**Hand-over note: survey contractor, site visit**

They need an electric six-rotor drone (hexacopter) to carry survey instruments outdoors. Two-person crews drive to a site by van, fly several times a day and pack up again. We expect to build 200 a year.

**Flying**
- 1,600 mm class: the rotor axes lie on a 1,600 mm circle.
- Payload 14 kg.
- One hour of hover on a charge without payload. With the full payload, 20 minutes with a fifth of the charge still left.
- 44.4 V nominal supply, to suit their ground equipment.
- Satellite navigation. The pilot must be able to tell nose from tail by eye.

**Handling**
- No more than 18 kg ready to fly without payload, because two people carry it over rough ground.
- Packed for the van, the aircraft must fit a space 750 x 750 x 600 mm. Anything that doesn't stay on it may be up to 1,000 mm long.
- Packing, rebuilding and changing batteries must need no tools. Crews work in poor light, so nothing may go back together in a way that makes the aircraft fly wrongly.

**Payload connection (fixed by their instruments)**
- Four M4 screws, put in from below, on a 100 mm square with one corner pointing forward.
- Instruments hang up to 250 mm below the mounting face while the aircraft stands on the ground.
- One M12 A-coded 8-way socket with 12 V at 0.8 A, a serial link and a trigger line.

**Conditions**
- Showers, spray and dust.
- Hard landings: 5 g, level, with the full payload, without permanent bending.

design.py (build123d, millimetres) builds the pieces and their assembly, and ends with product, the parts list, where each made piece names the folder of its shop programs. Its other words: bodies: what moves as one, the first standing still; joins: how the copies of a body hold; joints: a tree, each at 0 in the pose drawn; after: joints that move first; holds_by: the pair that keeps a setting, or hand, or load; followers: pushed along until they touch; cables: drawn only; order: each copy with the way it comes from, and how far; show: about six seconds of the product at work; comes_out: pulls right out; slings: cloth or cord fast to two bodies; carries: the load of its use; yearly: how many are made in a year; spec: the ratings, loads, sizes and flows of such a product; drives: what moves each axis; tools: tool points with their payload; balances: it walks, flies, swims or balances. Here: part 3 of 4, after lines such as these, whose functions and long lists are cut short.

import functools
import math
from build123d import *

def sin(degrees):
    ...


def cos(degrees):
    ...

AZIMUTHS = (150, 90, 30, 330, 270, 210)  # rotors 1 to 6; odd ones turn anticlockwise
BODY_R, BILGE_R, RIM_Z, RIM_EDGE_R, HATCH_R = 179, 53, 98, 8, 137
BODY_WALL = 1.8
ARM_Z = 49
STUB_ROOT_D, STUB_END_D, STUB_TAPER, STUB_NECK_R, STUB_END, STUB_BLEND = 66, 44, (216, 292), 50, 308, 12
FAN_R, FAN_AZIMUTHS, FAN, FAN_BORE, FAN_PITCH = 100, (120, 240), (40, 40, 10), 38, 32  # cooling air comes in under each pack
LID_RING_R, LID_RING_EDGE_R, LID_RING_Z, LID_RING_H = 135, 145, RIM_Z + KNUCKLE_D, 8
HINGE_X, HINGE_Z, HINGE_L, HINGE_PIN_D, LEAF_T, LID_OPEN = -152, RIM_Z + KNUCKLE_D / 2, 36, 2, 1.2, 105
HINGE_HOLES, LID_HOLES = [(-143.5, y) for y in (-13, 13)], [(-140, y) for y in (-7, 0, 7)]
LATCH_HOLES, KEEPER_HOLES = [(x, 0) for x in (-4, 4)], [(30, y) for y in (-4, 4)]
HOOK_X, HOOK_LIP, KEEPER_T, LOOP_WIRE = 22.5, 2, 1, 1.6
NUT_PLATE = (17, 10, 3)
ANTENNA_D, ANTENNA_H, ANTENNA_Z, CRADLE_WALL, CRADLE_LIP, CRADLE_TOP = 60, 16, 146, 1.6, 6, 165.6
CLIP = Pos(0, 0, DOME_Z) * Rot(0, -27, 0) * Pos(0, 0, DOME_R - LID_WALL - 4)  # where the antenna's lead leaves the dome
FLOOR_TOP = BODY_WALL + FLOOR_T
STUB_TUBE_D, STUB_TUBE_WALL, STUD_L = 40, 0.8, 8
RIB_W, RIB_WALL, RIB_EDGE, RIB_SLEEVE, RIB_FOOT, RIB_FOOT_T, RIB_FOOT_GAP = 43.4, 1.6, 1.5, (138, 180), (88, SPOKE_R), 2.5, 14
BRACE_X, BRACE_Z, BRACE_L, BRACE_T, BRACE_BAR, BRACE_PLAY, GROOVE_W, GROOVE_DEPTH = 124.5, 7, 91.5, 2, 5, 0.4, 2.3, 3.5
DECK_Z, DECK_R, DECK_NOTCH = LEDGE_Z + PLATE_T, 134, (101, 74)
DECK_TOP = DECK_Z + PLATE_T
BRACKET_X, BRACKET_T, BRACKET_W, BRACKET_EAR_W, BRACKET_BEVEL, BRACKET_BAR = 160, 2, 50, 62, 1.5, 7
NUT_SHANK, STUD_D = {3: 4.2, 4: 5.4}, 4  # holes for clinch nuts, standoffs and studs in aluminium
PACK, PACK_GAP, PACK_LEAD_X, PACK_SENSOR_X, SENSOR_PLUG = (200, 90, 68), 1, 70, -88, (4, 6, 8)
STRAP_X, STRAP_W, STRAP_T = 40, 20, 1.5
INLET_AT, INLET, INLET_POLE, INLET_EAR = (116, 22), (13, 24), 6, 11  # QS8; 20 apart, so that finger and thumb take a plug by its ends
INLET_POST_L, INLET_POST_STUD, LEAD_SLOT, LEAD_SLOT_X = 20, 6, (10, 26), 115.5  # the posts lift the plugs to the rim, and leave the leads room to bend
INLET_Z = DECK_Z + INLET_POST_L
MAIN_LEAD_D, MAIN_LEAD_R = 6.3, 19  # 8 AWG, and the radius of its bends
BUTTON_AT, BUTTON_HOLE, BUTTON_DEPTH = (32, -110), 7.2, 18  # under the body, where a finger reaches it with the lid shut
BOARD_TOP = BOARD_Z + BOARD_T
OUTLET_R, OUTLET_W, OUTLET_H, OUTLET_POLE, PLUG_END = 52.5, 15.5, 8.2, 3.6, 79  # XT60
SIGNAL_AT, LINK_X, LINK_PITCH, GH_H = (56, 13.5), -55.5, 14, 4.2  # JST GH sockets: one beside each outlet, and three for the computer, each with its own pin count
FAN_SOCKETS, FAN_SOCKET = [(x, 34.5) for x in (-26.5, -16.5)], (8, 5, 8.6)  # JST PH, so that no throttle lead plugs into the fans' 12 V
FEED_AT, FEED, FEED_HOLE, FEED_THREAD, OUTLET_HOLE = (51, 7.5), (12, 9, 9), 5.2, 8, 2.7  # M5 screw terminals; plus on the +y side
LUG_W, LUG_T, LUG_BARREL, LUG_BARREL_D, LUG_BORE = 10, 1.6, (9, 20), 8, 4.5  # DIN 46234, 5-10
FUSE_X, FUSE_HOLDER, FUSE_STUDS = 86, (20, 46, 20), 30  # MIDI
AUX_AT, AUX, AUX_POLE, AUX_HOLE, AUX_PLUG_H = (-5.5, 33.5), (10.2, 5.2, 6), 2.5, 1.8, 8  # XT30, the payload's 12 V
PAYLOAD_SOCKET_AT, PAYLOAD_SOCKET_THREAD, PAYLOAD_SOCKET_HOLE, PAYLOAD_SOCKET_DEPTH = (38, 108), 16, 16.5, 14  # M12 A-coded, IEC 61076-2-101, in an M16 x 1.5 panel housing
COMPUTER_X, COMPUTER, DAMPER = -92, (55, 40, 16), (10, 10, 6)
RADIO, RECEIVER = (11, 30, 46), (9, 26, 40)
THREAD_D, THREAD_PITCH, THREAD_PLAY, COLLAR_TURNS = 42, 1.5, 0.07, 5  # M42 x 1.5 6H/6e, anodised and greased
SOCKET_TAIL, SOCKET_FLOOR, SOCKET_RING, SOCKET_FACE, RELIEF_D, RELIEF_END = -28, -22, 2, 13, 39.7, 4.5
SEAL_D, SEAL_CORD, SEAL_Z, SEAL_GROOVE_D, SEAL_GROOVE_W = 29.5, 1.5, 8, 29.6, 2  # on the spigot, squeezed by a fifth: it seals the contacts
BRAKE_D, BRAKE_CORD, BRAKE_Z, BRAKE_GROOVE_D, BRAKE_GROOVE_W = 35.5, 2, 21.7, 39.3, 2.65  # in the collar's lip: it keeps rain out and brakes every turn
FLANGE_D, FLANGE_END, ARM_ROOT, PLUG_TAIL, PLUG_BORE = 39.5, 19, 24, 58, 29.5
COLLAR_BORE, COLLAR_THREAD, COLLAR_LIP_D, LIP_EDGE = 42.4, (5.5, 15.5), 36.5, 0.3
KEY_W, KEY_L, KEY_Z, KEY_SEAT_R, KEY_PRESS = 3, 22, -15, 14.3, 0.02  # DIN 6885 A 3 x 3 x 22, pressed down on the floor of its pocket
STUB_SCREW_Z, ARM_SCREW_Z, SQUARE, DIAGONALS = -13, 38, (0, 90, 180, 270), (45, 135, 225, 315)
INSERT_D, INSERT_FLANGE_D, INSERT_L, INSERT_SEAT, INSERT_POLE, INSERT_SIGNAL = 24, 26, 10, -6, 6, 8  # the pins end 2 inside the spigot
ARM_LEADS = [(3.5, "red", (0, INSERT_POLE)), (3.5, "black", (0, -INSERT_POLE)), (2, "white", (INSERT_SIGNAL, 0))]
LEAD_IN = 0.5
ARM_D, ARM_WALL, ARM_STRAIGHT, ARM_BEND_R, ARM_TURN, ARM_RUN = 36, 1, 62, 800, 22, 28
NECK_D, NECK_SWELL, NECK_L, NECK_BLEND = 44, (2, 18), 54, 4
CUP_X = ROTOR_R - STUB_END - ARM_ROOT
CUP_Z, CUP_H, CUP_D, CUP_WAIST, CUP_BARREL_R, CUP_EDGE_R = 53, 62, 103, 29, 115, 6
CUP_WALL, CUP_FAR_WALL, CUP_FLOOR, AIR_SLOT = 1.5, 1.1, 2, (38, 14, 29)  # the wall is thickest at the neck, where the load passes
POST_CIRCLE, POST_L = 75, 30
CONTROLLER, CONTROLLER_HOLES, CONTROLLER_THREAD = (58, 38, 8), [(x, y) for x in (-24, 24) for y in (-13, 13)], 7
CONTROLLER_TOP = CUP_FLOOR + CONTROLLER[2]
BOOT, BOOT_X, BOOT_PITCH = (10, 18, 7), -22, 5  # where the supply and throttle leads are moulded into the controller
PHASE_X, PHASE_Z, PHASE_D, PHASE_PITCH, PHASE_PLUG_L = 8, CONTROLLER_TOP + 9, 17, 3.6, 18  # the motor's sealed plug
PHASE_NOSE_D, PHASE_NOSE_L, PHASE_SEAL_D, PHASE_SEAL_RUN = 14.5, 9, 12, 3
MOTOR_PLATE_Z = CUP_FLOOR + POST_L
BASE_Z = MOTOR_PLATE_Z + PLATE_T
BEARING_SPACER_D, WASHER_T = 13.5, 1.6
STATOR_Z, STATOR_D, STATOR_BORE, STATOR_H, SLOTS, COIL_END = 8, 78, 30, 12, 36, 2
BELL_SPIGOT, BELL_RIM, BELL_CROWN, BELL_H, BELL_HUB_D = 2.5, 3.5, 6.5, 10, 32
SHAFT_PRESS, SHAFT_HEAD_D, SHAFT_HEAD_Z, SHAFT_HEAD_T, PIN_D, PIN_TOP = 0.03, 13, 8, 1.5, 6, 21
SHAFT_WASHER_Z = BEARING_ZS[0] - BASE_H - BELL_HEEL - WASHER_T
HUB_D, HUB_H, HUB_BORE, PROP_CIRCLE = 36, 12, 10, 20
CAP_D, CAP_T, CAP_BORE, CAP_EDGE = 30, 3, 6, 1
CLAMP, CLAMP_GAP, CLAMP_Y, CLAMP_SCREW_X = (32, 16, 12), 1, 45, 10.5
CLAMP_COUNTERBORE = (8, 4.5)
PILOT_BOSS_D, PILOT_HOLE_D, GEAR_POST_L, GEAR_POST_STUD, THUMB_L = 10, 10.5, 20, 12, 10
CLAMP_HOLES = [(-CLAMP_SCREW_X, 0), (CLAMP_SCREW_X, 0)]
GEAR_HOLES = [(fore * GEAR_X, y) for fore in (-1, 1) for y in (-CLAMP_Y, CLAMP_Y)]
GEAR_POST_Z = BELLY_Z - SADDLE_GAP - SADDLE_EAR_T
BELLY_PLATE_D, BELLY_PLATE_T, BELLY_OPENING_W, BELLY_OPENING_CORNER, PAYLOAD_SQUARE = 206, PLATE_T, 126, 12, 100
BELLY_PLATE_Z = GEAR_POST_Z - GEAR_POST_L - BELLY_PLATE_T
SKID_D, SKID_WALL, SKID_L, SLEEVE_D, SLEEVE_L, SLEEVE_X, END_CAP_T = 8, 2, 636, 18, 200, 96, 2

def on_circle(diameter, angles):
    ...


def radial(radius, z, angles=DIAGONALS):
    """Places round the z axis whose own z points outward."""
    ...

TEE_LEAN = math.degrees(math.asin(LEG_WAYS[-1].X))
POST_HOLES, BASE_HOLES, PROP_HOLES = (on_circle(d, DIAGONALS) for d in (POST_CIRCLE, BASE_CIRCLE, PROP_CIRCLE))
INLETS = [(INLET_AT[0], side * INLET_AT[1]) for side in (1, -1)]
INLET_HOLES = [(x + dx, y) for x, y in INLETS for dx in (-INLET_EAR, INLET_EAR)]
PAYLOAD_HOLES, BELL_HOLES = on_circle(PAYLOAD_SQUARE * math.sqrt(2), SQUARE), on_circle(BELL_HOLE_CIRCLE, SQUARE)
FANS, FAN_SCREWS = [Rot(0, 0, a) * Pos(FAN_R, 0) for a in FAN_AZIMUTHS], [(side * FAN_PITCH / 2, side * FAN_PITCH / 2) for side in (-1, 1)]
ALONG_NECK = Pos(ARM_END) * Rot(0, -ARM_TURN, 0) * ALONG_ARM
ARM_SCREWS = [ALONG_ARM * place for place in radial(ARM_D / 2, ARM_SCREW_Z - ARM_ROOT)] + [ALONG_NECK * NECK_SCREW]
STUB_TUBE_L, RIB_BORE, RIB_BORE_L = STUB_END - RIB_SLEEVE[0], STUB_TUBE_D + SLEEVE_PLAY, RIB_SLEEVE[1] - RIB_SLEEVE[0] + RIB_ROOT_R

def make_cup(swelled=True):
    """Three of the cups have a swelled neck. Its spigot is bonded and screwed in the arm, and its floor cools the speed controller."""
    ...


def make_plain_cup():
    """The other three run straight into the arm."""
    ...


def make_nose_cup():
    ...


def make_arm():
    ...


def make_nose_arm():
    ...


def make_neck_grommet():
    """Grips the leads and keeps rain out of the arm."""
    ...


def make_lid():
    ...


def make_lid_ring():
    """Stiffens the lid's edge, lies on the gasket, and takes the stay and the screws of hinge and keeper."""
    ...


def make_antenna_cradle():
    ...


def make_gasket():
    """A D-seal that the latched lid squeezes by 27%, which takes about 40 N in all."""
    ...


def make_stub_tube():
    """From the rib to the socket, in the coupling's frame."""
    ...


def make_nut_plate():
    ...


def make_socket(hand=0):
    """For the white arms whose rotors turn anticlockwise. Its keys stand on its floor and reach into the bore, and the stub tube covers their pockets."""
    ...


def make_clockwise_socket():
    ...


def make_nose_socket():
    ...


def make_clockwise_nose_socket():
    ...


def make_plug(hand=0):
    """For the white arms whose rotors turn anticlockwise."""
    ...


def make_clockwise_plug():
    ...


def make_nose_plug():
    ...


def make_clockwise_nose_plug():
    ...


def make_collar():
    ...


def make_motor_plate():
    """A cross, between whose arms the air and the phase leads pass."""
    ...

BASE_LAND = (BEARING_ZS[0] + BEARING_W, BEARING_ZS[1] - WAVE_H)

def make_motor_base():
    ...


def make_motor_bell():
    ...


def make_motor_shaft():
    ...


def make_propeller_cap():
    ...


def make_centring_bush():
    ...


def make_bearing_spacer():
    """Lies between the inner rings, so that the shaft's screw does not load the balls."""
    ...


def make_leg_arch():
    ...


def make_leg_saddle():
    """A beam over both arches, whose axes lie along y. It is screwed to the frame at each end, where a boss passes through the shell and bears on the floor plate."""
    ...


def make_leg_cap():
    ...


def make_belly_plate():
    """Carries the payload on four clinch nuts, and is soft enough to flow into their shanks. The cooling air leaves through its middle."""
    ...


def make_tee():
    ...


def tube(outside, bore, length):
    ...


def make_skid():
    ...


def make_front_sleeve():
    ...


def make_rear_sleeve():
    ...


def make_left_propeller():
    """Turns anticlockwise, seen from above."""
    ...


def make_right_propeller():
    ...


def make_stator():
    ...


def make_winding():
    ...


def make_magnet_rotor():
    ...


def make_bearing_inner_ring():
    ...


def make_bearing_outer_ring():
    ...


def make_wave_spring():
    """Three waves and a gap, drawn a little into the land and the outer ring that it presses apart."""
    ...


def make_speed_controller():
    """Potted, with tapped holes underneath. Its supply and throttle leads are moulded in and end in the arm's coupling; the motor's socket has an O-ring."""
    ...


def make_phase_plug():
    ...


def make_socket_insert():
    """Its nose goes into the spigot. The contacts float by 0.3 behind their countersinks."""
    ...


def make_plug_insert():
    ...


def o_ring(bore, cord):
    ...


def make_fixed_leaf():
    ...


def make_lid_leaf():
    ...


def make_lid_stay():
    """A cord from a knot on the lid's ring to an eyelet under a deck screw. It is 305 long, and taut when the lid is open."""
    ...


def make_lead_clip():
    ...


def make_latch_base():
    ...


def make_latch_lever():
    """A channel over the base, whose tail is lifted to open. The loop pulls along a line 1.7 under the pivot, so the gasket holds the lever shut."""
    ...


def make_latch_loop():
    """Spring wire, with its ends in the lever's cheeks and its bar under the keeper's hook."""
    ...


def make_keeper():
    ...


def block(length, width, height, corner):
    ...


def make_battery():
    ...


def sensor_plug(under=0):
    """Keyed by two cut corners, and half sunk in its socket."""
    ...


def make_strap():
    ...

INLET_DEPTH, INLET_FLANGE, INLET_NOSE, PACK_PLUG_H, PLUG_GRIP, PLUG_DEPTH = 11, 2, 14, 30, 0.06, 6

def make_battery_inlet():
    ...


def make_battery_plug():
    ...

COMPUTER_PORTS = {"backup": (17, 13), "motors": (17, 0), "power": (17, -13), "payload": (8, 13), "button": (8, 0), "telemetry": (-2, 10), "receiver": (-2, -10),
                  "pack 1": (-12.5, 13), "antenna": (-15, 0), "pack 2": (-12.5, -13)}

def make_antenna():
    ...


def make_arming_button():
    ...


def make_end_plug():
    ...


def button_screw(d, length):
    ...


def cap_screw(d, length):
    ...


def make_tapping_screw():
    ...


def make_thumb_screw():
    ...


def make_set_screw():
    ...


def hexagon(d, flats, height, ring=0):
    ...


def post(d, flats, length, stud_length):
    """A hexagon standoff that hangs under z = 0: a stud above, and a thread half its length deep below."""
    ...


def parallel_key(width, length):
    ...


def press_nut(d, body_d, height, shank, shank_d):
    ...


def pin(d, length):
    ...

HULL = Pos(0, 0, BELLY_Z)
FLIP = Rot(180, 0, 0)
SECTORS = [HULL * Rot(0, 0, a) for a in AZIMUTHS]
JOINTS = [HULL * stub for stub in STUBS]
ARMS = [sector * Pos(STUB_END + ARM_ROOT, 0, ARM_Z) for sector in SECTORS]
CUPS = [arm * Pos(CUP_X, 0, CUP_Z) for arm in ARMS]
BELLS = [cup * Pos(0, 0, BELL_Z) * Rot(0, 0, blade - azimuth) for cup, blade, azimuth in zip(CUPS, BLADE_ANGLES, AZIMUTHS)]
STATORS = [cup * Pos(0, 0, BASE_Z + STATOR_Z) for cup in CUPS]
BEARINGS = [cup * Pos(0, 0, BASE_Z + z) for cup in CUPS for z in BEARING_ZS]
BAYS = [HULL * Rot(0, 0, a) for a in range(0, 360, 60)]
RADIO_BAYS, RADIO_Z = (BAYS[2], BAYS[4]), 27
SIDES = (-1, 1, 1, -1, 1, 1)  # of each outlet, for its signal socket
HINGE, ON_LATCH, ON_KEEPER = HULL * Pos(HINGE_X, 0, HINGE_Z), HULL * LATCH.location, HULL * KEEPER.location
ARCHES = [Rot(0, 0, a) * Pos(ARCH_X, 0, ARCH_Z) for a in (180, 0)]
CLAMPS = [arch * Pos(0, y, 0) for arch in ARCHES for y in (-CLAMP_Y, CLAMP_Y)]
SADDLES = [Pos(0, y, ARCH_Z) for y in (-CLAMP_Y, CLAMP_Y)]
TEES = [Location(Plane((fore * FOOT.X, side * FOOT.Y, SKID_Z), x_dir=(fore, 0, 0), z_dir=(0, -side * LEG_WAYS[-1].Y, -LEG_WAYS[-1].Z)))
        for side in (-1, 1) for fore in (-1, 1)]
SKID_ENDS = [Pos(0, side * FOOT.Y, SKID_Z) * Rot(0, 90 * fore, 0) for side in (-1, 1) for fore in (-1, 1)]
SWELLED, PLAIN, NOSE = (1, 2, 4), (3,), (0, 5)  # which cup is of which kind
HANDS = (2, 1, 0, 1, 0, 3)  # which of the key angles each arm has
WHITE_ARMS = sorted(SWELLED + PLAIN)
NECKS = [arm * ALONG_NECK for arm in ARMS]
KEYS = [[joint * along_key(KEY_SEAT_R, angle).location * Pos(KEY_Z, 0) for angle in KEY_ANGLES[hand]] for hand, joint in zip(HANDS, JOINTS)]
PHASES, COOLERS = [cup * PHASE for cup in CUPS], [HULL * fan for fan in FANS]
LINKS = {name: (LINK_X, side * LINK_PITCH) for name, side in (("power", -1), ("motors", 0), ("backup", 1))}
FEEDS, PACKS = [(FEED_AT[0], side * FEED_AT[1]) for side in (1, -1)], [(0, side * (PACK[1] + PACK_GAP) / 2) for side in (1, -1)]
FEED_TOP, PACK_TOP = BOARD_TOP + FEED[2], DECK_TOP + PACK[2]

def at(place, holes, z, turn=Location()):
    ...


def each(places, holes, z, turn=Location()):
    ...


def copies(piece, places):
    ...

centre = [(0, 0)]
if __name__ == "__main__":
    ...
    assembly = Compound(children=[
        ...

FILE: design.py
        *copies(post(3, 5.5, INLET_POST_L, INLET_POST_STUD), at(HULL, INLET_HOLES, DECK_Z, FLIP)),  # Inlet post
        *copies(make_battery_inlet(), at(HULL, INLETS, INLET_Z)),  # Battery inlet
        *copies(button_screw(3, 8), at(HULL, INLET_HOLES, INLET_Z + INLET_FLANGE)),  # Inlet screw
        HULL * Pos(FUSE_X, 0, FLOOR_TOP) * block(*FUSE_HOLDER, 3),  # Main fuse-1
        HULL * Pos(*BUTTON_AT) * FLIP * make_arming_button(),  # Arming button-1
        HULL * Pos(*BUTTON_AT) * FLIP * hexagon(7, 9, 2),  # Button nut-1
        *copies(make_battery(), at(HULL, PACKS, DECK_TOP)),  # Battery
        *copies(make_battery_plug(), at(HULL, INLETS, INLET_Z + INLET_FLANGE)),  # Battery plug
        *copies(sensor_plug(), at(HULL * Pos(PACK_SENSOR_X, 0), PACKS, PACK_TOP)),  # Thermistor plug

        *copies(make_strap(), at(HULL, [(-STRAP_X, 0), (STRAP_X, 0)], DECK_TOP)),  # Battery strap

        HULL * Pos(0, 0, RIM_Z) * make_gasket(),  # Lid gasket-1
        HULL * make_lid(),  # Lid-1
        HULL * make_lid_ring(),  # Lid ring-1
        HULL * make_antenna_cradle(),  # Antenna cradle-1
        HULL * Pos(0, 0, ANTENNA_Z) * make_antenna(),  # Satellite receiver-1
        HULL * make_lead_clip(),  # Lead clip-1
        HULL * make_lid_stay(),  # Lid stay-1
        HINGE * make_fixed_leaf(),  # Fixed hinge leaf-1
        HINGE * make_lid_leaf(),  # Lid hinge leaf-1
        HINGE * Rot(90, 0, 0) * Pos(0, 0, -HINGE_L / 2) * pin(HINGE_PIN_D, HINGE_L),  # Hinge pin-1
        *copies(button_screw(2.5, 6), at(HULL, HINGE_HOLES, RIM_Z + LEAF_T)),  # Hinge screw
        *copies(hexagon(2.5, 5, 2, 0.75), at(HULL, HINGE_HOLES, RIM_Z - BODY_WALL, FLIP)),  # Hinge nut
        *copies(make_tapping_screw(), at(HULL, LID_HOLES, LID_RING_Z - LEAF_T, FLIP) + at(ON_KEEPER, KEEPER_HOLES, KEEPER_T)),  # Lid screw
        ON_KEEPER * make_keeper(),  # Latch keeper-1
        ON_LATCH * make_latch_base(),  # Latch base-1
        ON_LATCH * make_latch_lever(),  # Latch lever-1
        ON_LATCH * make_latch_loop(),  # Latch loop-1
        ON_LATCH * Pos(0, 0, -BODY_WALL - NUT_PLATE[2]) * make_nut_plate(),  # Nut plate-1
        *copies(button_screw(2.5, 6), at(ON_LATCH, LATCH_HOLES, 1)),  # Latch screw

        *copies(make_stub_tube(), JOINTS),  # Stub tube
        *copies(make_socket(), JOINTS[2::2]),  # Socket
        *copies(make_clockwise_socket(), JOINTS[1:5:2]),  # Clockwise socket
        JOINTS[0] * make_nose_socket(),  # Nose socket-1
        JOINTS[5] * make_clockwise_nose_socket(),  # Clockwise nose socket-1
        *copies(parallel_key(KEY_W, KEY_L), [place for pair in KEYS for place in pair]),  # Key
        *copies(make_socket_insert(), each(JOINTS, centre, SOCKET_FLOOR)),  # Socket insert
        *copies(button_screw(2.5, 5), [joint * place for joint in JOINTS for place in radial(STUB_END_D / 2, STUB_SCREW_Z, SQUARE)]),  # Stub screw
        *copies(make_collar(), JOINTS),  # Collar
        *copies(o_ring(BRAKE_D, BRAKE_CORD), each(JOINTS, centre, BRAKE_Z)),  # Collar seal
        *copies(make_plug(), JOINTS[2::2]),  # Plug
        *copies(make_clockwise_plug(), JOINTS[1:5:2]),  # Clockwise plug
        JOINTS[0] * make_nose_plug(),  # Nose plug-1
        JOINTS[5] * make_clockwise_nose_plug(),  # Clockwise nose plug-1
        *copies(o_ring(SEAL_D, SEAL_CORD), each(JOINTS, centre, SEAL_Z)),  # Coupling seal
        *copies(make_plug_insert(), each(JOINTS, centre, INSERT_SEAT)),  # Plug insert
        *copies(button_screw(2.5, 4), [arm * place for arm in ARMS for place in ARM_SCREWS]),  # Arm screw
        *copies(make_arm(), [ARMS[k] for k in WHITE_ARMS]),  # Arm
        *copies(make_nose_arm(), [ARMS[k] for k in NOSE]),  # Nose arm
        *copies(make_cup(), [CUPS[k] for k in SWELLED]),  # Cup
        *copies(make_plain_cup(), [CUPS[k] for k in PLAIN]),  # Plain cup
        *copies(make_nose_cup(), [CUPS[k] for k in NOSE]),  # Nose cup
        *copies(make_neck_grommet(), each(NECKS, centre, CUP_WALL)),  # Neck grommet

        *copies(make_speed_controller(), each(CUPS, centre, CUP_FLOOR)),  # Speed controller
        *copies(button_screw(3, 8), each(CUPS, CONTROLLER_HOLES, 0, FLIP)),  # Controller screw
        *copies(o_ring(PHASE_SEAL_D, SEAL_CORD), each(PHASES, centre, PHASE_SEAL_RUN)),  # Phase seal
        *copies(make_phase_plug(), PHASES),  # Phase plug
        *copies(hexagon(3, 5.5, POST_L), each(CUPS, POST_HOLES, CUP_FLOOR)),  # Spacer
        *copies(button_screw(3, 10), each(CUPS, POST_HOLES, 0, FLIP)),  # Cup screw
        *copies(make_motor_plate(), each(CUPS, centre, MOTOR_PLATE_Z)),  # Motor plate
        *copies(button_screw(3, 8), each(CUPS, POST_HOLES, BASE_Z)),  # Plate screw
        *copies(make_motor_base(), each(CUPS, centre, BASE_Z)),  # Motor base
        *copies(button_screw(4, 8), each(CUPS, BASE_HOLES, MOTOR_PLATE_Z, FLIP)),  # Motor screw
        *copies(make_stator(), STATORS),  # Stator
        *copies(make_winding(), STATORS),  # Winding
        *copies(make_bearing_outer_ring(), BEARINGS),  # Bearing outer ring
        *copies(make_bearing_inner_ring(), BEARINGS),  # Bearing inner ring
        *copies(make_bearing_spacer(), each(CUPS, centre, BASE_Z + BASE_LAND[0])),  # Bearing spacer
        *copies(make_wave_spring(), each(CUPS, centre, BASE_Z + BASE_LAND[1])),  # Wave spring
        *copies(make_magnet_rotor(), STATORS),  # Magnet rotor
        *copies(make_motor_bell(), BELLS),  # Motor bell
        *copies(make_motor_shaft(), BELLS),  # Motor shaft
        *copies(tube(12, 4.3, WASHER_T), each(BELLS, centre, SHAFT_WASHER_Z)),  # Shaft washer
        *copies(button_screw(4, 8), each(BELLS, centre, SHAFT_WASHER_Z, FLIP)),  # Shaft screw, thread lock
        *copies(make_centring_bush(), each(BELLS, centre, SHAFT_HEAD_Z + SHAFT_HEAD_T)),  # Centring bush
        *copies(make_left_propeller(), each(BELLS[0::2], centre, BELL_H)),  # Left propeller
        *copies(make_right_propeller(), each(BELLS[1::2], centre, BELL_H)),  # Right propeller
        *copies(make_propeller_cap(), each(BELLS, centre, BELL_H + HUB_H)),  # Propeller cap
        *copies(button_screw(3, 20), each(BELLS, PROP_HOLES, BELL_H + HUB_H + CAP_T)),  # Propeller screw

        *copies(make_leg_arch(), ARCHES),  # Leg arch
        *copies(make_leg_saddle(), SADDLES),  # Leg saddle
        *copies(make_leg_cap(), CLAMPS),  # Leg cap
        *copies(cap_screw(4, 16), each(CLAMPS, CLAMP_HOLES, CLAMP_COUNTERBORE[1] - CLAMP[2] - CLAMP_GAP / 2, FLIP)),  # Clamp screw
        *copies(post(4, 7, GEAR_POST_L, GEAR_POST_STUD), at(Location(), GEAR_HOLES, GEAR_POST_Z)),  # Gear post
        Pos(0, 0, BELLY_PLATE_Z) * make_belly_plate(),  # Belly plate-1
        *copies(press_nut(4, 7.9, 2, 0.9, NUT_SHANK[4]), at(Location(), PAYLOAD_HOLES, BELLY_PLATE_Z + BELLY_PLATE_T)),  # Payload nut
        *copies(make_thumb_screw(), at(Location(), GEAR_HOLES, BELLY_PLATE_Z, FLIP)),  # Thumb screw
        *copies(make_tee(), TEES),  # Tee
        *copies(make_set_screw(), [tee * place for tee in TEES for place in radial(SKID_D / 2 + 4, 0, [90])]),  # Tee screw
        *copies(make_skid(), each(SKID_ENDS[1::2], centre, -SKID_L / 2)),  # Skid
        *copies(make_front_sleeve(), each(SKID_ENDS[0::2], centre, SLEEVE_X)),  # Front sleeve
        *copies(make_rear_sleeve(), each(SKID_ENDS[1::2], centre, SLEEVE_X)),  # Rear sleeve
        *copies(make_end_plug(), each(SKID_ENDS, centre, SKID_L / 2)),  # End plug
    ])


# ================================================================ Product
def spot(place, x=0, y=0, z=0):
    return [round(v, 3) for v in (place * Pos(x, y, z)).position]


def way(place, x=0, y=0, z=1):
    return [round(v, 5) for v in ((place * Pos(x, y, z)).position - place.position).normalized()]


def named(piece, count, first=1):
    return [f"{piece}-{n}" for n in range(first, first + count)]


def of(piece, k, count=1):
    """The copies of a piece that belong to arm k."""
    return named(piece, count, k * count + 1)


def put(names, direction=(0, 0, 1), travel=40):
    return {"put": [names] if isinstance(names, str) else names, "from": list(direction), "travel": travel}


def moved(name, *path):
    return {"put": [name], "path": [list(move) for move in path]}


def made(folder, material, finish, **more):
    return {"folder": folder, "material": material, "finish": finish, **more}


def bought(name, finish, grams=None, **more):
    return {"bought": name, "finish": finish, **({"grams": grams} if grams else {}), **more}


def thread(d, pitch, z0, z1, male=False):
    return {"male": male, "d": d, "pitch": pitch, "from": [0, 0, z0], "to": [0, 0, z1]}


def cable(d, colour, place, start, *points, end, bodies=()):
    """A lead through points in the frame of place, leaving along start and arriving along end."""
    ways = [start, *[(Vector(b) - Vector(a)).normalized() + (Vector(c) - Vector(b)).normalized() for a, b, c in zip(points, points[1:], points[2:])], end]
    on = [*bodies, *["frame"] * len(points)]
    return {"d": d, "finish": f"{colour} rubber", "through": [[body, spot(place, *p), way(place, *w)] for body, p, w in zip(on, points, ways)]}


def bent_lead(d, colour, radius, *corners):
    """A lead in the body that runs straight from corner to corner, with a bend of that radius at each."""
    edges = Wire(FilletPolyline(*corners, radius=radius).edges()).order_edges()
    stations = [(edge, n / 4) for edge in edges for n in range(4 if edge.geom_type == GeomType.CIRCLE else 1)] + [(edges[-1], 1)]
    return {"d": d, "finish": f"{colour} rubber", "through": [["frame", spot(HULL, *(edge @ t)), way(HULL, *(edge % t))] for edge, t in stations]}


def post_threads(d, pitch, length, stud_length):
    return [thread(d, pitch, 0, stud_length, male=True), thread(d, pitch, -length, -length / 2)]


SIX = range(6)
X, Y, Z, BACK, BELOW = (1, 0, 0), (0, 1, 0), (0, 0, 1), (-1, 0, 0), (0, 0, -1)
ARM_NAMES, CUP_NAMES = ({k: f"{piece}-{n}" for piece, kind in kinds for n, k in enumerate(kind, 1)} for kinds in (
    (("Arm", WHITE_ARMS), ("Nose arm", NOSE)), (("Cup", SWELLED), ("Plain cup", PLAIN), ("Nose cup", NOSE))))
PLUGS, SOCKETS = ([f"{kinds[hand]}-{HANDS[:k].count(hand) + 1}" for k, hand in enumerate(HANDS)] for kinds in (
    ("Plug", "Clockwise plug", "Nose plug", "Clockwise nose plug"), ("Socket", "Clockwise socket", "Nose socket", "Clockwise nose socket")))
PROPELLERS = [f"{('Left', 'Right')[k % 2]} propeller-{k // 2 + 1}" for k in SIX]
LINK_SOCKETS = ["Computer power socket-1", "Computer backup power socket-1", "Computer signal socket-1"]
ALUMINIUM, CAST, SPRINGY, LAMINATE = "aluminium 6061-T6", "aluminium A356", "aluminium 7075-T6", "phenolic laminate"
WHITE, RED, CARBON, BLACK, STEEL = "#f2f1ec paint", "#cf1f1c paint", "#232325 plastic", "#262628 anodised aluminium", "stainless steel"
MOTOR = "frameless outer-rotor brushless motor 7812, 36 slots 42 poles, 120 rpm/V, 50 V, 1.9 kW, sensorless"
LATCH_UNIT = "stainless over-centre toggle latch 38 x 15"


def arm_cables(k):
    sector, arm, aside = SECTORS[k], ARMS[k], SIDES[k] * SIGNAL_AT[1]
    outlet_z, insert_x, boot_x, boot_z = BOARD_TOP + OUTLET_H / 2, STUB_END + SOCKET_FLOOR - INSERT_L, BOOT_X - BOOT[0] / 2, CONTROLLER_TOP + BOOT[2] / 2
    leads = []
    for d, colour, (lift, y) in ARM_LEADS:
        if y:
            start, route = X, [(PLUG_END, math.copysign(OUTLET_POLE, y), outlet_z), (100, y, 23), (RIB_SLEEVE[0], y, 36), (190, y, 47)]
            in_cup = [(-56, y, 22), (-42, y, 17), (boot_x, math.copysign(BOOT_PITCH, y), boot_z)]
        else:
            start, route = Z, [(SIGNAL_AT[0], aside, BOARD_TOP + GH_H), (SIGNAL_AT[0] + 12, aside, 29), (100, 0, 29), (RIB_SLEEVE[0], 0, 37), (190, 0, 54)]
            in_cup = [(-57, 0, 29), (-42, 0, 19), (boot_x, 0, boot_z)]
        curve = [(ARM_STRAIGHT + (ARM_BEND_R - lift) * sin(a), y, ARM_BEND_R - (ARM_BEND_R - lift) * cos(a)) for a in (0, 7, 14, 21)]
        grommet = [spot(ALONG_NECK, lift, -y, run) for run in (-12, -4, 4, 12)]
        leads += [cable(d, colour, sector, start, *route, (insert_x, y, ARM_Z + lift), end=X),
                  cable(d, colour, arm, X, (INSERT_SEAT + INSERT_L - ARM_ROOT, y, lift), *curve, *grommet, *[(CUP_X + u, v, CUP_Z + w) for u, v, w in in_cup], end=X)]
    for n, colour in ((-1, "blue"), (0, "yellow"), (1, "black")):  # 170 long and laid round the cup, so that the plug is reached with the motor lifted out
        z, lane = 18 - 4 * n, 4.5 * n
        loop = [(*place, z) for place in on_circle(90, (32, 50, 68))] + [(3 + lane, 41.5 - n, z + 2), (lane - 11, 25, 23), (lane - 9, -5, 23), (lane - 2, -23, 26)]
        leads.append(cable(3.2, colour, CUPS[k], X, (PHASE_X + PHASE_PLUG_L, n * PHASE_PITCH, PHASE_Z), (39.5 - 1.3 * n, 8 + 3.5 * n, (PHASE_Z + z) / 2), *loop,
                           (lane, -32, BASE_Z + STATOR_Z - COIL_END), end=Z))
    return leads


def body_cables():
    port = {name: (COMPUTER_X + x, y, FLOOR_TOP + DAMPER[2] + COMPUTER[2] - 0.5) for name, (x, y) in COMPUTER_PORTS.items()}
    x, lead_z, under, plug_top = INLET_AT[0], PACK_TOP + 4, INLET_Z - INLET_DEPTH, INLET_Z + INLET_FLANGE + PACK_PLUG_H
    lug_z, fuse_z = FEED_TOP + LUG_BARREL_D / 2 + LEAD_IN, FLOOR_TOP + FUSE_HOLDER[2] / 2
    leads = []
    for n, (side, colours) in enumerate(((1, ("black", "red")), (-1, ("red", "black")))):  # the outer poles go to the fuse, and the inner ones side by side to the board
        outer, inner, pack_y, feed_y = side * (INLET_AT[1] + INLET_POLE), side * (INLET_AT[1] - INLET_POLE), PACKS[n][1], FEEDS[n][1]
        for colour, y, step in zip(colours, (outer, inner), (4, -4)):
            start = Vector(PACK_LEAD_X + 8, pack_y + side * step, lead_z)
            leads.append(bent_lead(MAIN_LEAD_D, colour, MAIN_LEAD_R, start, start + Vector(8, 0, 0), (x, y, lead_z), (x, y, plug_top)))
        leads.append(bent_lead(MAIN_LEAD_D, colours[0], MAIN_LEAD_R, (x, outer, under), (x, outer, fuse_z), (FUSE_X + FUSE_HOLDER[0] / 2, side * FUSE_STUDS / 2, fuse_z)))
        leads.append(bent_lead(MAIN_LEAD_D, colours[1], MAIN_LEAD_R, (x, inner, under), (x, inner, lug_z), (FUSE_X, feed_y, lug_z), (FEED_AT[0] + LUG_BARREL[1], feed_y, lug_z)))
        end, over = Vector(port[f"pack {n + 1}"]), PACK_TOP + 13  # the pack's thermistor
        leads.append(bent_lead(2, "white", 8, (PACK_SENSOR_X, pack_y, PACK_TOP + SENSOR_PLUG[2] / 2), (PACK_SENSOR_X, pack_y, over), (end.X, side * 30, over), (end.X, end.Y, INLET_Z), end))
        start, socket, over = (FANS[n] * Pos(-FAN[0] / 2, side * 10, BODY_WALL + FAN[2] / 2)).position, Vector(*FAN_SOCKETS[n], BOARD_TOP + FAN_SOCKET[2]), 32
        rise = (FANS[n] * Pos(-FAN[0] / 2 - 8, side * 10, start.Z)).position
        leads.append(bent_lead(2, "black", 7, start, rise, (rise.X, rise.Y, over), (socket.X, socket.Y, over), socket))
    back = Vector(*PAYLOAD_SOCKET_AT, PAYLOAD_SOCKET_DEPTH)
    leads.append(cable(3, "red", HULL, Z, (*AUX_AT, BOARD_TOP + AUX[2] + AUX_PLUG_H), (-3.5, 36.5, 35.5), (2, 44, 39.5), (24, 68, 37), (37, 96, 30), back + Vector(2, 0, 0), end=BELOW))
    leads.append(cable(2.4, "black", HULL, Z, port["payload"], (-74, 21, 36), (-35, 56, 39), (5, 86, 38), (30, 108, 30), back - Vector(2, 0, 0), end=BELOW))
    for name, (link_x, link_y) in LINKS.items():
        middle, bow = (link_x + port[name][0]) / 2, (link_x - port[name][0]) / 2
        arch = [(middle + bow * cos(a), (link_y + port[name][1]) / 2, port[name][2] + bow * sin(a)) for a in (15, 55, 95, 135)]
        leads.append(cable(3, "black", HULL, Z, (link_x, link_y, BOARD_TOP + GH_H), *arch, port[name], end=BELOW))
    leads.append(cable(1.6, "white", HULL, Z, (*BUTTON_AT, BUTTON_DEPTH), (27, -97, 34), (0, -64, 37), (-50, -28, 38), (-73, -15, 38), port["button"], end=BELOW))
    for name, side, size in (("telemetry", 1, RADIO), ("receiver", -1, RECEIVER)):
        curve = [(r * cos(a), side * r * sin(a), z) for r, a, z in ((BRACKET_X - size[0], 120, 34), (BRACE_X, 120, 34), (104, 124, 34), (88, 134, 35), (83, 150, 38), (90, 167, 36))]
        leads.append(cable(2.4, "black", HULL, (-cos(120), -side * sin(120), 0), *curve, port[name], end=BELOW))
    on_lid = [(-ANTENNA_D / 2, 0, ANTENNA_Z + 6), (-62, 0, ANTENNA_Z + 6), *[spot(CLIP, run) for run in (10, 4, -4, -8)]]
    slack = [(-101, -3, 135), (-109, -16, 126), (-111, -46, 108), (-114, -62, 84), (-124, -42, 65), (-133, -14, 61), (-136, -2, 49), (-133, 0, 41), (-126, 0, 37), (-117, 0, 35.5), (-110, 0, 32.5)]
    leads.append(cable(3, "black", HULL, BACK, *on_lid, *slack, port["antenna"], end=BELOW, bodies=["lid"] * len(on_lid)))
    return leads


def arm_steps(k):
    out, inward, neck = way(JOINTS[k]), way(JOINTS[k], z=-1), way(NECKS[k])
    lower, upper = ([f"Bearing outer ring-{2 * k + n}", f"Bearing inner ring-{2 * k + n}"] for n in (1, 2))
    return [
        {"group": f"bell {k + 1}", "steps": [
            put(of("Motor bell", k)), put(of("Motor shaft", k)), put(of("Magnet rotor", k), BELOW), put(upper, BELOW), put(of("Bearing spacer", k), BELOW)]},
        {"group": f"motor {k + 1}", "steps": [
            put(of("Motor base", k)), put(lower, BELOW), put(of("Wave spring", k)), put(of("Stator", k) + of("Winding", k)), put(f"@bell {k + 1}", Z, 50),
            put(of("Shaft washer", k), BELOW), put(of("Shaft screw, thread lock", k), BELOW)]},
        {"group": f"mount {k + 1}", "steps": [
            put(of("Motor plate", k)), put(of("Spacer", k, 4), BELOW), put(of("Plate screw", k, 4)), put(f"@motor {k + 1}"), put(of("Motor screw", k, 4), BELOW)]},
        {"group": f"collar {k + 1}", "steps": [put(of("Collar", k)), put(of("Collar seal", k), inward)]},
        {"group": f"plug {k + 1}", "steps": [put(PLUGS[k]), put(of("Coupling seal", k), inward)]},
        {"group": f"controller {k + 1}", "steps": [put(of("Speed controller", k)), put(of("Phase seal", k), out)]},
        {"group": f"arm {k + 1}", "steps": [
            put(ARM_NAMES[k]), put(f"@collar {k + 1}", inward), put(f"@plug {k + 1}", inward, 70), put(CUP_NAMES[k], neck),
            *[put(name, way(ARMS[k] * place)) for name, place in zip(of("Arm screw", k, len(ARM_SCREWS)), ARM_SCREWS)],
            moved(f"Neck grommet-{k + 1}", [NECK_L * v for v in neck], (0, 0, 60)),
            put(f"@controller {k + 1}", Z, 80), put(of("Controller screw", k, 4), BELOW), put(of("Plug insert", k), inward),
            moved(f"Phase plug-{k + 1}", [(PHASE_NOSE_L + 1) * v for v in out], (0, 0, 70)),
            put(f"@mount {k + 1}", Z, 80), put(of("Cup screw", k, 4), BELOW)]},
        put(f"@arm {k + 1}", out, 60)]


def socket_steps(k):
    out = way(JOINTS[k])
    return [
        {"group": f"socket {k + 1}", "steps": [
            put(SOCKETS[k]), *[put(name, way(place)) for name, place in zip(of("Key", k, 2), KEYS[k])], put(of("Socket insert", k), out, 60),
            put(of("Stub tube", k), way(JOINTS[k], z=-1))]},
        put(f"@socket {k + 1}", out, STUB_TUBE_L + 10),
        *[put(name, way(JOINTS[k] * place)) for name, place in zip(of("Stub screw", k, 4), radial(0, 0, SQUARE))]]


def through_hatch(name, place, inward):
    """In through the hatch, then outward along the x of place."""
    return moved(name, [-inward * v for v in way(place, *X)], (0, 0, 130))


def frame_steps():
    return [
        put("Body-1"), moved("Nut plate-1", [-50 * v for v in way(ON_LATCH)], (0, 0, 90)),
        put("Fixed hinge leaf-1"), put(named("Hinge screw", 2)), *[moved(nut, (0, 0, -6), (40, 0, 0), (0, 0, 40)) for nut in named("Hinge nut", 2)],
        *[through_hatch(name, bay, 70) for name, bay in zip(named("Wall bracket", 6), BAYS)],
        through_hatch("Telemetry radio-1", RADIO_BAYS[0], 70), through_hatch("Control receiver-1", RADIO_BAYS[1], 70),
        {"group": "floor", "steps": [put("Floor plate-1"), put(named("Floor nut", 4)), put(named("Board standoff", 4), BELOW), put(named("Floor stud", 12), BELOW),
                                     put("Outlet filter-1", BELOW)]},
        put("@floor", Z, 120),
        *[moved(name, (0, 0, STUD_L - 1), [-60 * v for v in way(sector, *X)], (0, 0, 120)) for name, sector in zip(named("Rib", 6), SECTORS)], put(named("Rib nut", 12), Z, 120),
        put(named("Brace", 6), Z, 120),
        put(named("Fan", 2), Z, 120), put(named("Fan filter", 2), BELOW), put(named("Fan screw", 4), BELOW), put(named("Fan nut", 4), Z, 120),
        put("Payload socket-1", BELOW), put("Payload socket nut-1", Z, 120), put("Arming button-1", Z, 120), put("Button nut-1", BELOW),
        put(named("Damper", 4), Z, 120), put("Flight computer-1", Z, 120),
        {"group": "ledge", "steps": [put("Deck ledge-1"), put(named("Ledge nut", 10), BELOW), put(named("Inlet post", 4))]},
        put("@ledge", Z, 90), put(named("Ledge screw", 12), Z, 80), *[step for k in SIX for step in socket_steps(k)]]


def gear_steps():
    return [
        {"group": "gear", "steps": [
            put("Leg saddle-1"), put(named("Leg arch", 2), BELOW), put("Leg saddle-2"), put(named("Leg cap", 4), BELOW), put(named("Clamp screw", 8), BELOW),
            *[put(name, way(tee, sin(TEE_LEAN), 0, -cos(TEE_LEAN))) for name, tee in zip(named("Tee", 4), TEES)],
            put(named("Skid", 2), X, SKID_L), *[put(name, way(tee, *Y)) for name, tee in zip(named("Tee screw", 4), TEES)],
            put(named("Front sleeve", 2), BACK, 240), put(named("Rear sleeve", 2), X, 240), put(["End plug-1", "End plug-3"], BACK), put(["End plug-2", "End plug-4"], X)]},
        put("@gear", BELOW), put(named("Gear post", 4), BELOW),
        {"group": "belly", "steps": [put("Belly plate-1"), put(named("Payload nut", 4))]}, put("@belly", BELOW), put(named("Thumb screw", 4), BELOW)]


def electric_steps():
    return [
        {"group": "board", "steps": [put("Power board-1"), put(named("Arm outlet", 6)), put(named("Signal socket", 6)), put(named("Feed terminal", 2)),
                                     put(LINK_SOCKETS), put(named("Fan socket", 2)), put("Payload outlet-1")]},
        put("@board", Z, 120), put(named("Board screw", 4), Z, 120),
        *[moved(name, [10 * v for v in way(sector, *X)], (0, 0, 120)) for name, sector in zip(named("Arm lead plug", 6), SECTORS)],
        put("Payload lead plug-1", Z, 120), put("Main fuse-1", Z, 120),
        put(named("Battery inlet", 2), Z, 80), put(named("Inlet screw", 4), Z, 80), put(named("Feed lug", 2), Z, 120), put(named("Feed screw", 2), Z, 120),
        {"group": "deck", "steps": [put("Deck-1"), put(named("Pack stop", 4))]}, put("@deck", Z, 80), put([*named("Deck screw", 5), "Stay screw-1"], Z, 80),
        put(named("Battery", 2), Z, 80), {"put": named("Battery strap", 2), "in_place": "tied"}, put(named("Thermistor plug", 2)), put(named("Battery plug", 2), Z, 80)]


def lid_steps():
    return [
        put("Lid gasket-1"),
        {"group": "lid", "steps": [
            put("Lid-1"), put("Lid ring-1", BELOW), {"group": "antenna", "steps": [put("Antenna cradle-1"), put("Satellite receiver-1")]}, put("@antenna", BELOW, 80),
            put("Lead clip-1", way(CLIP, *BELOW), 20), put("Lid hinge leaf-1", BELOW), put(named("Lid screw", 3), BELOW),
            put("Latch keeper-1", way(ON_KEEPER)), put(named("Lid screw", 2, 4), way(ON_KEEPER))]},
        moved("@lid", (0, 0, 0.8), (3, 0, 3), (0, 0, 60)), put("Hinge pin-1", Y, 50), {"put": ["Lid stay-1"], "in_place": "tied"},
        {"put": ["Latch base-1", "Latch lever-1", "Latch loop-1"], "path": [way(ON_LATCH, *X), [1.8 * v for v in way(ON_LATCH, *X)], [40 * v for v in way(ON_LATCH)]]},
        put(named("Latch screw", 2), way(ON_LATCH))]

def arm_joins(k):
    n, arm, cup, socket = k + 1, ARM_NAMES[k], CUP_NAMES[k], SOCKETS[k]
    return [
        [f"Rib-{n}", "Floor plate-1", "glue"], [f"Rib-{n}", "Deck ledge-1", "glue"], [f"Stub tube-{n}", f"Rib-{n}", "glue"], *joined([socket, f"Wall bracket-{n}"], "Body-1", "glue"),
        *joined([f"Brace-{(AZIMUTHS[k] + side * 30) % 360 // 60 + 1}" for side in (-1, 1)], f"Rib-{n}", "glue"),
        [socket, f"Stub tube-{n}", "glue"], *joined(of("Key", k, 2), socket, "press"), [f"Socket insert-{n}", socket, "glue"],
        [PLUGS[k], arm, "glue"], [f"Plug insert-{n}", PLUGS[k], "glue"], [cup, arm, "glue"], [f"Neck grommet-{n}", cup, "press"],
        [f"Stator-{n}", f"Motor base-{n}", "glue"], [f"Bearing outer ring-{2 * k + 1}", f"Motor base-{n}", "press"],
        [f"Motor shaft-{n}", f"Motor bell-{n}", "press"], [f"Magnet rotor-{n}", f"Motor bell-{n}", "glue"],
        [f"Arm outlet-{n}", "Power board-1", "solder"], [f"Signal socket-{n}", "Power board-1", "solder"], [f"Arm lead plug-{n}", f"Arm outlet-{n}", "press"],
        [f"Phase plug-{n}", f"Speed controller-{n}", "press"]]


def joined(names, others, how):
    return [[name, other, how] for name, other in zip(names, [others] * len(names) if isinstance(others, str) else others)]


product = {
    "name": "Hexacopter drone, 1600 mm, for outdoor survey work",
    "yearly": 200,
    "pieces": {
        "Body": made("body", "PA6", WHITE, inside=CARBON),
        "Arm": made("arm", ALUMINIUM, WHITE),
        "Nose arm": made("arm", ALUMINIUM, RED),
        "Cup": made("cup", CAST, WHITE),
        "Plain cup": made("plain_cup", CAST, WHITE),
        "Nose cup": made("plain_cup", CAST, RED),
        "Neck grommet": made("neck_grommet", "rubber EPDM", "black rubber"),
        "Lid": made("lid", "ASA", WHITE),
        "Lid ring": made("lid_ring", "ASA", "light grey plastic"),
        "Antenna cradle": made("antenna_cradle", "ASA", "light grey plastic"),
        "Floor plate": made("floor_plate", "aluminium 5052-H32", BLACK),
        "Nut plate": made("nut_plate", "aluminium 5052-H32", BLACK),
        "Rib": made("rib", CAST, "aluminium"),
        "Brace": made("brace", ALUMINIUM, BLACK),
        "Stub tube": made("stub_tube", ALUMINIUM, "aluminium"),
        "Wall bracket": made("wall_bracket", LAMINATE, CARBON),
        "Deck ledge": made("deck_ledge", ALUMINIUM, BLACK),
        "Deck": made("deck", LAMINATE, CARBON),
        "Pack stop": made("pack_stop", LAMINATE, CARBON),
        "Belly plate": made("belly_plate", ALUMINIUM, BLACK),
        "Motor plate": made("motor_plate", ALUMINIUM, BLACK),
        "Power board": made("power_board", "FR4", "green plastic"),
        **{name: made(folder, ALUMINIUM, "aluminium", threads=[thread(THREAD_D, THREAD_PITCH, RELIEF_END, SOCKET_FACE, male=True)])
           for name, folder in (("Socket", "socket"), ("Clockwise socket", "clockwise_socket"),
                                ("Nose socket", "nose_socket"), ("Clockwise nose socket", "clockwise_nose_socket"))},
        "Plug": made("plug", ALUMINIUM, "aluminium"),
        "Clockwise plug": made("clockwise_plug", ALUMINIUM, "aluminium"),
        "Nose plug": made("nose_plug", ALUMINIUM, "aluminium"),
        "Clockwise nose plug": made("clockwise_nose_plug", ALUMINIUM, "aluminium"),
        "Collar": made("collar", ALUMINIUM, BLACK, threads=[thread(THREAD_D, THREAD_PITCH, *COLLAR_THREAD)]),
        "Motor base": made("motor_base", ALUMINIUM, BLACK),
        "Motor bell": made("motor_bell", ALUMINIUM, BLACK),
        "Motor shaft": made("motor_shaft", "stainless steel 420", STEEL),
        "Bearing spacer": made("bearing_spacer", SPRINGY, "aluminium"),
        "Centring bush": made("centring_bush", SPRINGY, "aluminium"),
        "Propeller cap": made("propeller_cap", ALUMINIUM, BLACK),
        "Leg arch": made("leg_arch", "alloy steel 42CrMo4", "#3c3b39 paint"),
        "Leg saddle": made("leg_saddle", SPRINGY, BLACK),
        "Leg cap": made("leg_cap", ALUMINIUM, BLACK),
        "Tee": made("tee", CAST, "aluminium"),
        "Front sleeve": made("sleeve", "foam", "#c8403a foam"),
        "Rear sleeve": made("sleeve", "foam", "#555352 foam"),

        "Left propeller": bought("carbon propeller 28 x 9.2 inch, CCW", CARBON, 105, material="carbon fibre"),
        "Right propeller": bought("carbon propeller 28 x 9.2 inch, CW", CARBON, 105, material="carbon fibre"),
        "Skid": bought(f"pultruded carbon fibre tube {SKID_D} x {SKID_WALL} with a glass veil, {SKID_L} long", CARBON, 37, material="carbon fibre"),
        "Stator": bought(MOTOR, "#4a4c50 steel", 173),
        "Winding": bought(MOTOR, "copper", 97),
        "Magnet rotor": bought(MOTOR, "blackened steel", 98),
        "Bearing outer ring": {"bought": "BEARING 6900"},  # the two rings are one shielded bearing, with its balls as one ring
        "Bearing inner ring": {"bought": "BEARING 6900"},
        "Wave spring": bought("wave spring for a 22 mm bearing, 0.25 thick, 2.8 free, 40 N at 1.5", STEEL, 0.25, material="stainless spring steel 301", flexible=True),
        "Speed controller": bought("brushless speed controller 60 A 50.4 V, sensorless, with settable limits for supply current and speed, PWM input, potted IP67, with moulded-in supply and signal leads and a sealed motor socket", "dark green plastic", 60,
                                   threads=[{**thread(3, 0.5, 0, 0), "from": [x, y, 0], "to": [x, y, CONTROLLER_THREAD]} for x, y in CONTROLLER_HOLES]),
        "Phase plug": bought("sealed three-pole motor plug 60 A, IP67, potted on its leads", "black plastic", 6, material="PA6"),
        "Socket insert": bought("keyed round connector insert 24 mm, 2 x 60 A and 2 signal contacts, floating, female", "black plastic", 10),
        "Plug insert": bought("keyed round connector insert 24 mm, 2 x 60 A and 2 signal contacts, crimped, male", "black plastic", 11),
        "Battery": bought("semi-solid lithium-ion battery pack 6S 22.2 V 35 Ah, 10 milliohm, with protection board and thermistor", "#2d4f86 plastic", 2650),
        "Thermistor plug": bought("JST GH 2-way plug with its lead", "white plastic", 0.2),
        "Battery plug": bought("QS8-S anti-spark plug 110 A, 300 A peak", "black plastic", 18),
        "Battery inlet": bought("QS8-S panel socket 110 A, 300 A peak", "black plastic", 20),
        "Battery strap": bought("hook-and-loop strap 20 x 600, with buckle", "black fabric", 12, material="fabric"),
        "Main fuse": bought("MIDI fuse 150 A 58 V, in its holder with cover", "black plastic", 30),
        "Arm outlet": bought("XT60PW-F board socket 60 A", "yellow plastic", 4),
        "Arm lead plug": bought("XT60 plug 60 A", "yellow plastic", 4),
        "Payload outlet": bought("XT30UPB-F board socket 15 A", "yellow plastic", 1),
        "Payload lead plug": bought("XT30 plug 15 A", "yellow plastic", 1),
        "Payload socket": bought("M12 A-coded 8-way panel socket 30 V 2 A, IP67, with sealing ring and leads", "nickel", 20,
                                 threads=[thread(PAYLOAD_SOCKET_THREAD, 1.5, 0, PAYLOAD_SOCKET_DEPTH, male=True)]),
        "Payload socket nut": bought("panel nut M16 x 1.5", "nickel", 3, threads=[thread(PAYLOAD_SOCKET_THREAD, 1.5, 0, 3)]),
        "Signal socket": bought("JST GH 2-way socket with its plug", "white plastic", 0.2),  # each JST socket and its plug are one piece
        "Computer power socket": bought("JST GH 6-way socket with its plug", "white plastic", 0.4),
        "Computer backup power socket": bought("JST GH 4-way socket with its plug", "white plastic", 0.3),
        "Computer signal socket": bought("JST GH 8-way socket with its plug", "white plastic", 0.5),
        "Fan socket": bought("JST PH 2-way socket with its plug", "white plastic", 0.4),
        "Feed terminal": bought("board screw terminal M5, 200 A", "tin", 7, material="brass", threads=[thread(5, 0.8, FEED[2], FEED[2] - FEED_THREAD)]),
        "Feed lug": bought("crimp ring lug DIN 46234 5-10, for 8 AWG", "tin", 3, material="copper"),
        "Fan": bought("axial fan 40 x 40 x 10, 12 V 1.2 W, 4.5 l/s, IP55", "black plastic", 15),
        "Fan filter": bought("fan guard 40 mm with filter mesh", "black plastic", 1.5),
        "Outlet filter": bought("self-adhesive fan guard 60 mm with filter mesh", "black plastic", 2.5),
        "Flight computer": bought("flight controller 5 V 2.5 W, with two power inputs, gyroscopes, accelerometers and barometer", "#d9762b plastic", 50),
        "Damper": bought("self-adhesive damping foam pad 10 x 10 x 6", "grey foam", 0.2, material="foam"),
        "Telemetry radio": bought("telemetry radio module 915 MHz 5 V 1 W, with antenna", "black plastic", 25),
        "Control receiver": bought("radio control receiver 2.4 GHz 5 V 0.5 W, with antenna", "black plastic", 12),
        "Satellite receiver": bought("GNSS receiver with antenna and compass, 5 V 0.5 W", "black plastic", 35),
        "Arming button": bought("panel push button M7, 24 V 0.5 A", "red plastic", 3, threads=[thread(7, 0.75, -BODY_WALL, 3, male=True)]),
        "Button nut": bought("panel nut M7 x 0.75", STEEL, 0.5, threads=[thread(7, 0.75, 0, 2)]),
        "Fixed hinge leaf": bought("brass loose-pin hinge 36 x 1.2 mm, frame leaf", "brass", 6, material="brass"),
        "Lid hinge leaf": bought("brass loose-pin hinge 36 x 1.2 mm, lid leaf", "brass", 6.5, material="brass"),
        "Lid gasket": bought("self-adhesive hollow silicone D-seal 6 x 6, wall 0.6, 40 Shore A, joined to a ring", "black rubber", 12, material="silicone"),
        "Lid stay": bought("braided polyester cord 1.5 mm with a crimped eyelet", "black fabric", 1, material="fabric"),
        "Lead clip": bought("self-adhesive cable clip 3 mm", "black plastic", 0.3),
        "Hinge pin": bought(f"ISO2338 {HINGE_PIN_D}x{HINGE_L}", STEEL),  # sold with the hinge
        "Latch base": bought(LATCH_UNIT, STEEL, 4),
        "Latch lever": bought(LATCH_UNIT, STEEL, 4),
        "Latch loop": bought(LATCH_UNIT, STEEL, 1, material="stainless spring steel 301", flexible=True),
        "Latch keeper": bought("stainless keeper for toggle latch", STEEL, 2),
        "Coupling seal": {"bought": f"ORING {SEAL_D}x{SEAL_CORD}"},
        "Collar seal": {"bought": f"ORING {BRAKE_D}x{BRAKE_CORD}"},
        "Phase seal": {"bought": f"ORING {PHASE_SEAL_D}x{SEAL_CORD}"},
        "End plug": bought(f"rubber end plug for {SKID_D} x {SKID_WALL} tube", "black rubber", 0.3, material="rubber EPDM"),
        "Tee screw": bought("set screw M3 x 4 with nylon tip", STEEL, 0.15, threads=[thread(3, 0.5, 0, -4, male=True)]),
        "Inlet post": bought(f"aluminium hexagon standoff M3 x {INLET_POST_L}, male-female", BLACK, 1.3, material=ALUMINIUM, threads=post_threads(3, 0.5, INLET_POST_L, INLET_POST_STUD)),
        "Gear post": bought(f"stainless hexagon standoff M4 x {GEAR_POST_L}, male-female", STEEL, 7, threads=post_threads(4, 0.7, GEAR_POST_L, GEAR_POST_STUD)),
        "Spacer": bought(f"aluminium hexagon spacer M3 x {POST_L}, tapped through", BLACK, 1.5, material=ALUMINIUM, threads=[thread(3, 0.5, 0, POST_L)]),
        "Shaft washer": bought("thick washer DIN 7349 M4", STEEL, 1.2),
        "Thumb screw": bought(f"knurled thumb screw M4 x {THUMB_L}, with locking patch", STEEL, 8.5, threads=[thread(4, 0.7, 0, -THUMB_L, male=True)]),
        "Key": bought(f"stainless parallel key DIN 6885 A {KEY_W} x {KEY_W} x {KEY_L}", STEEL, 1.5),
        "Floor nut": {"bought": "CLINCH M4"},
        "Payload nut": {"bought": "CLINCH M4"},
        "Ledge nut": {"bought": "CLINCH M3"},
        "Floor stud": {"bought": f"STUD M{STUD_D}x{STUD_L}"},
        "Board standoff": {"bought": "STANDOFF M3x10"},
        # Machine screws and standoffs without a lock nut are set in thread lock, and those through rim, shoulder, stubs and arms in sealant
        **{name: bought(size, STEEL) for name, size in {
            "Deck screw": "ISO7380 M3x8", "Board screw": "ISO7380 M3x8", "Inlet screw": "ISO7380 M3x8", "Feed screw": "ISO7380 M5x8",
            "Stay screw": "ISO7380 M3x10", "Ledge screw": "ISO10642 M4x10", "Rib nut": "ISO4032 M4", "Fan screw": "ISO7380 M3x20", "Fan nut": "ISO10511 M3",
            "Hinge screw": "ISO7380 M2.5x6", "Hinge nut": "ISO10511 M2.5", "Latch screw": "ISO7380 M2.5x6", "Lid screw": "TAPPING 2.2x6.5",
            "Controller screw": "ISO7380 M3x8", "Plate screw": "ISO7380 M3x8", "Motor screw": "ISO7380 M4x8", "Shaft screw, thread lock": "ISO7380 M4x8",
            "Cup screw": "ISO7380 M3x10", "Clamp screw": "ISO4762 M4x16"}.items()},
        "Propeller screw": bought("ISO7380 M3x20", "blackened steel"),
        "Stub screw": bought("ISO7380 M2.5x5", "blackened steel"),
        "Arm screw": bought("ISO7380 M2.5x4", "blackened steel"),
    },
    "bodies": {
        "frame": ["Body-1"],
        **{f"rotor {k + 1}": [PROPELLERS[k], *of("Bearing inner ring", k, 2), *of("Propeller screw", k, 4),
                              *[f"{piece}-{k + 1}" for piece in ("Magnet rotor", "Motor bell", "Motor shaft", "Shaft washer", "Shaft screw, thread lock",
                                                                 "Bearing spacer", "Centring bush", "Propeller cap")]] for k in SIX},
        **{f"collar {k + 1}": of("Collar", k) + of("Collar seal", k) for k in SIX},
        "lid": ["Lid-1", "Lid ring-1", "Antenna cradle-1", "Satellite receiver-1", "Lead clip-1", "Lid hinge leaf-1", "Latch keeper-1", *named("Lid screw", 5)],
        "latch": ["Latch lever-1"],
        "latch loop": ["Latch loop-1"],
    },
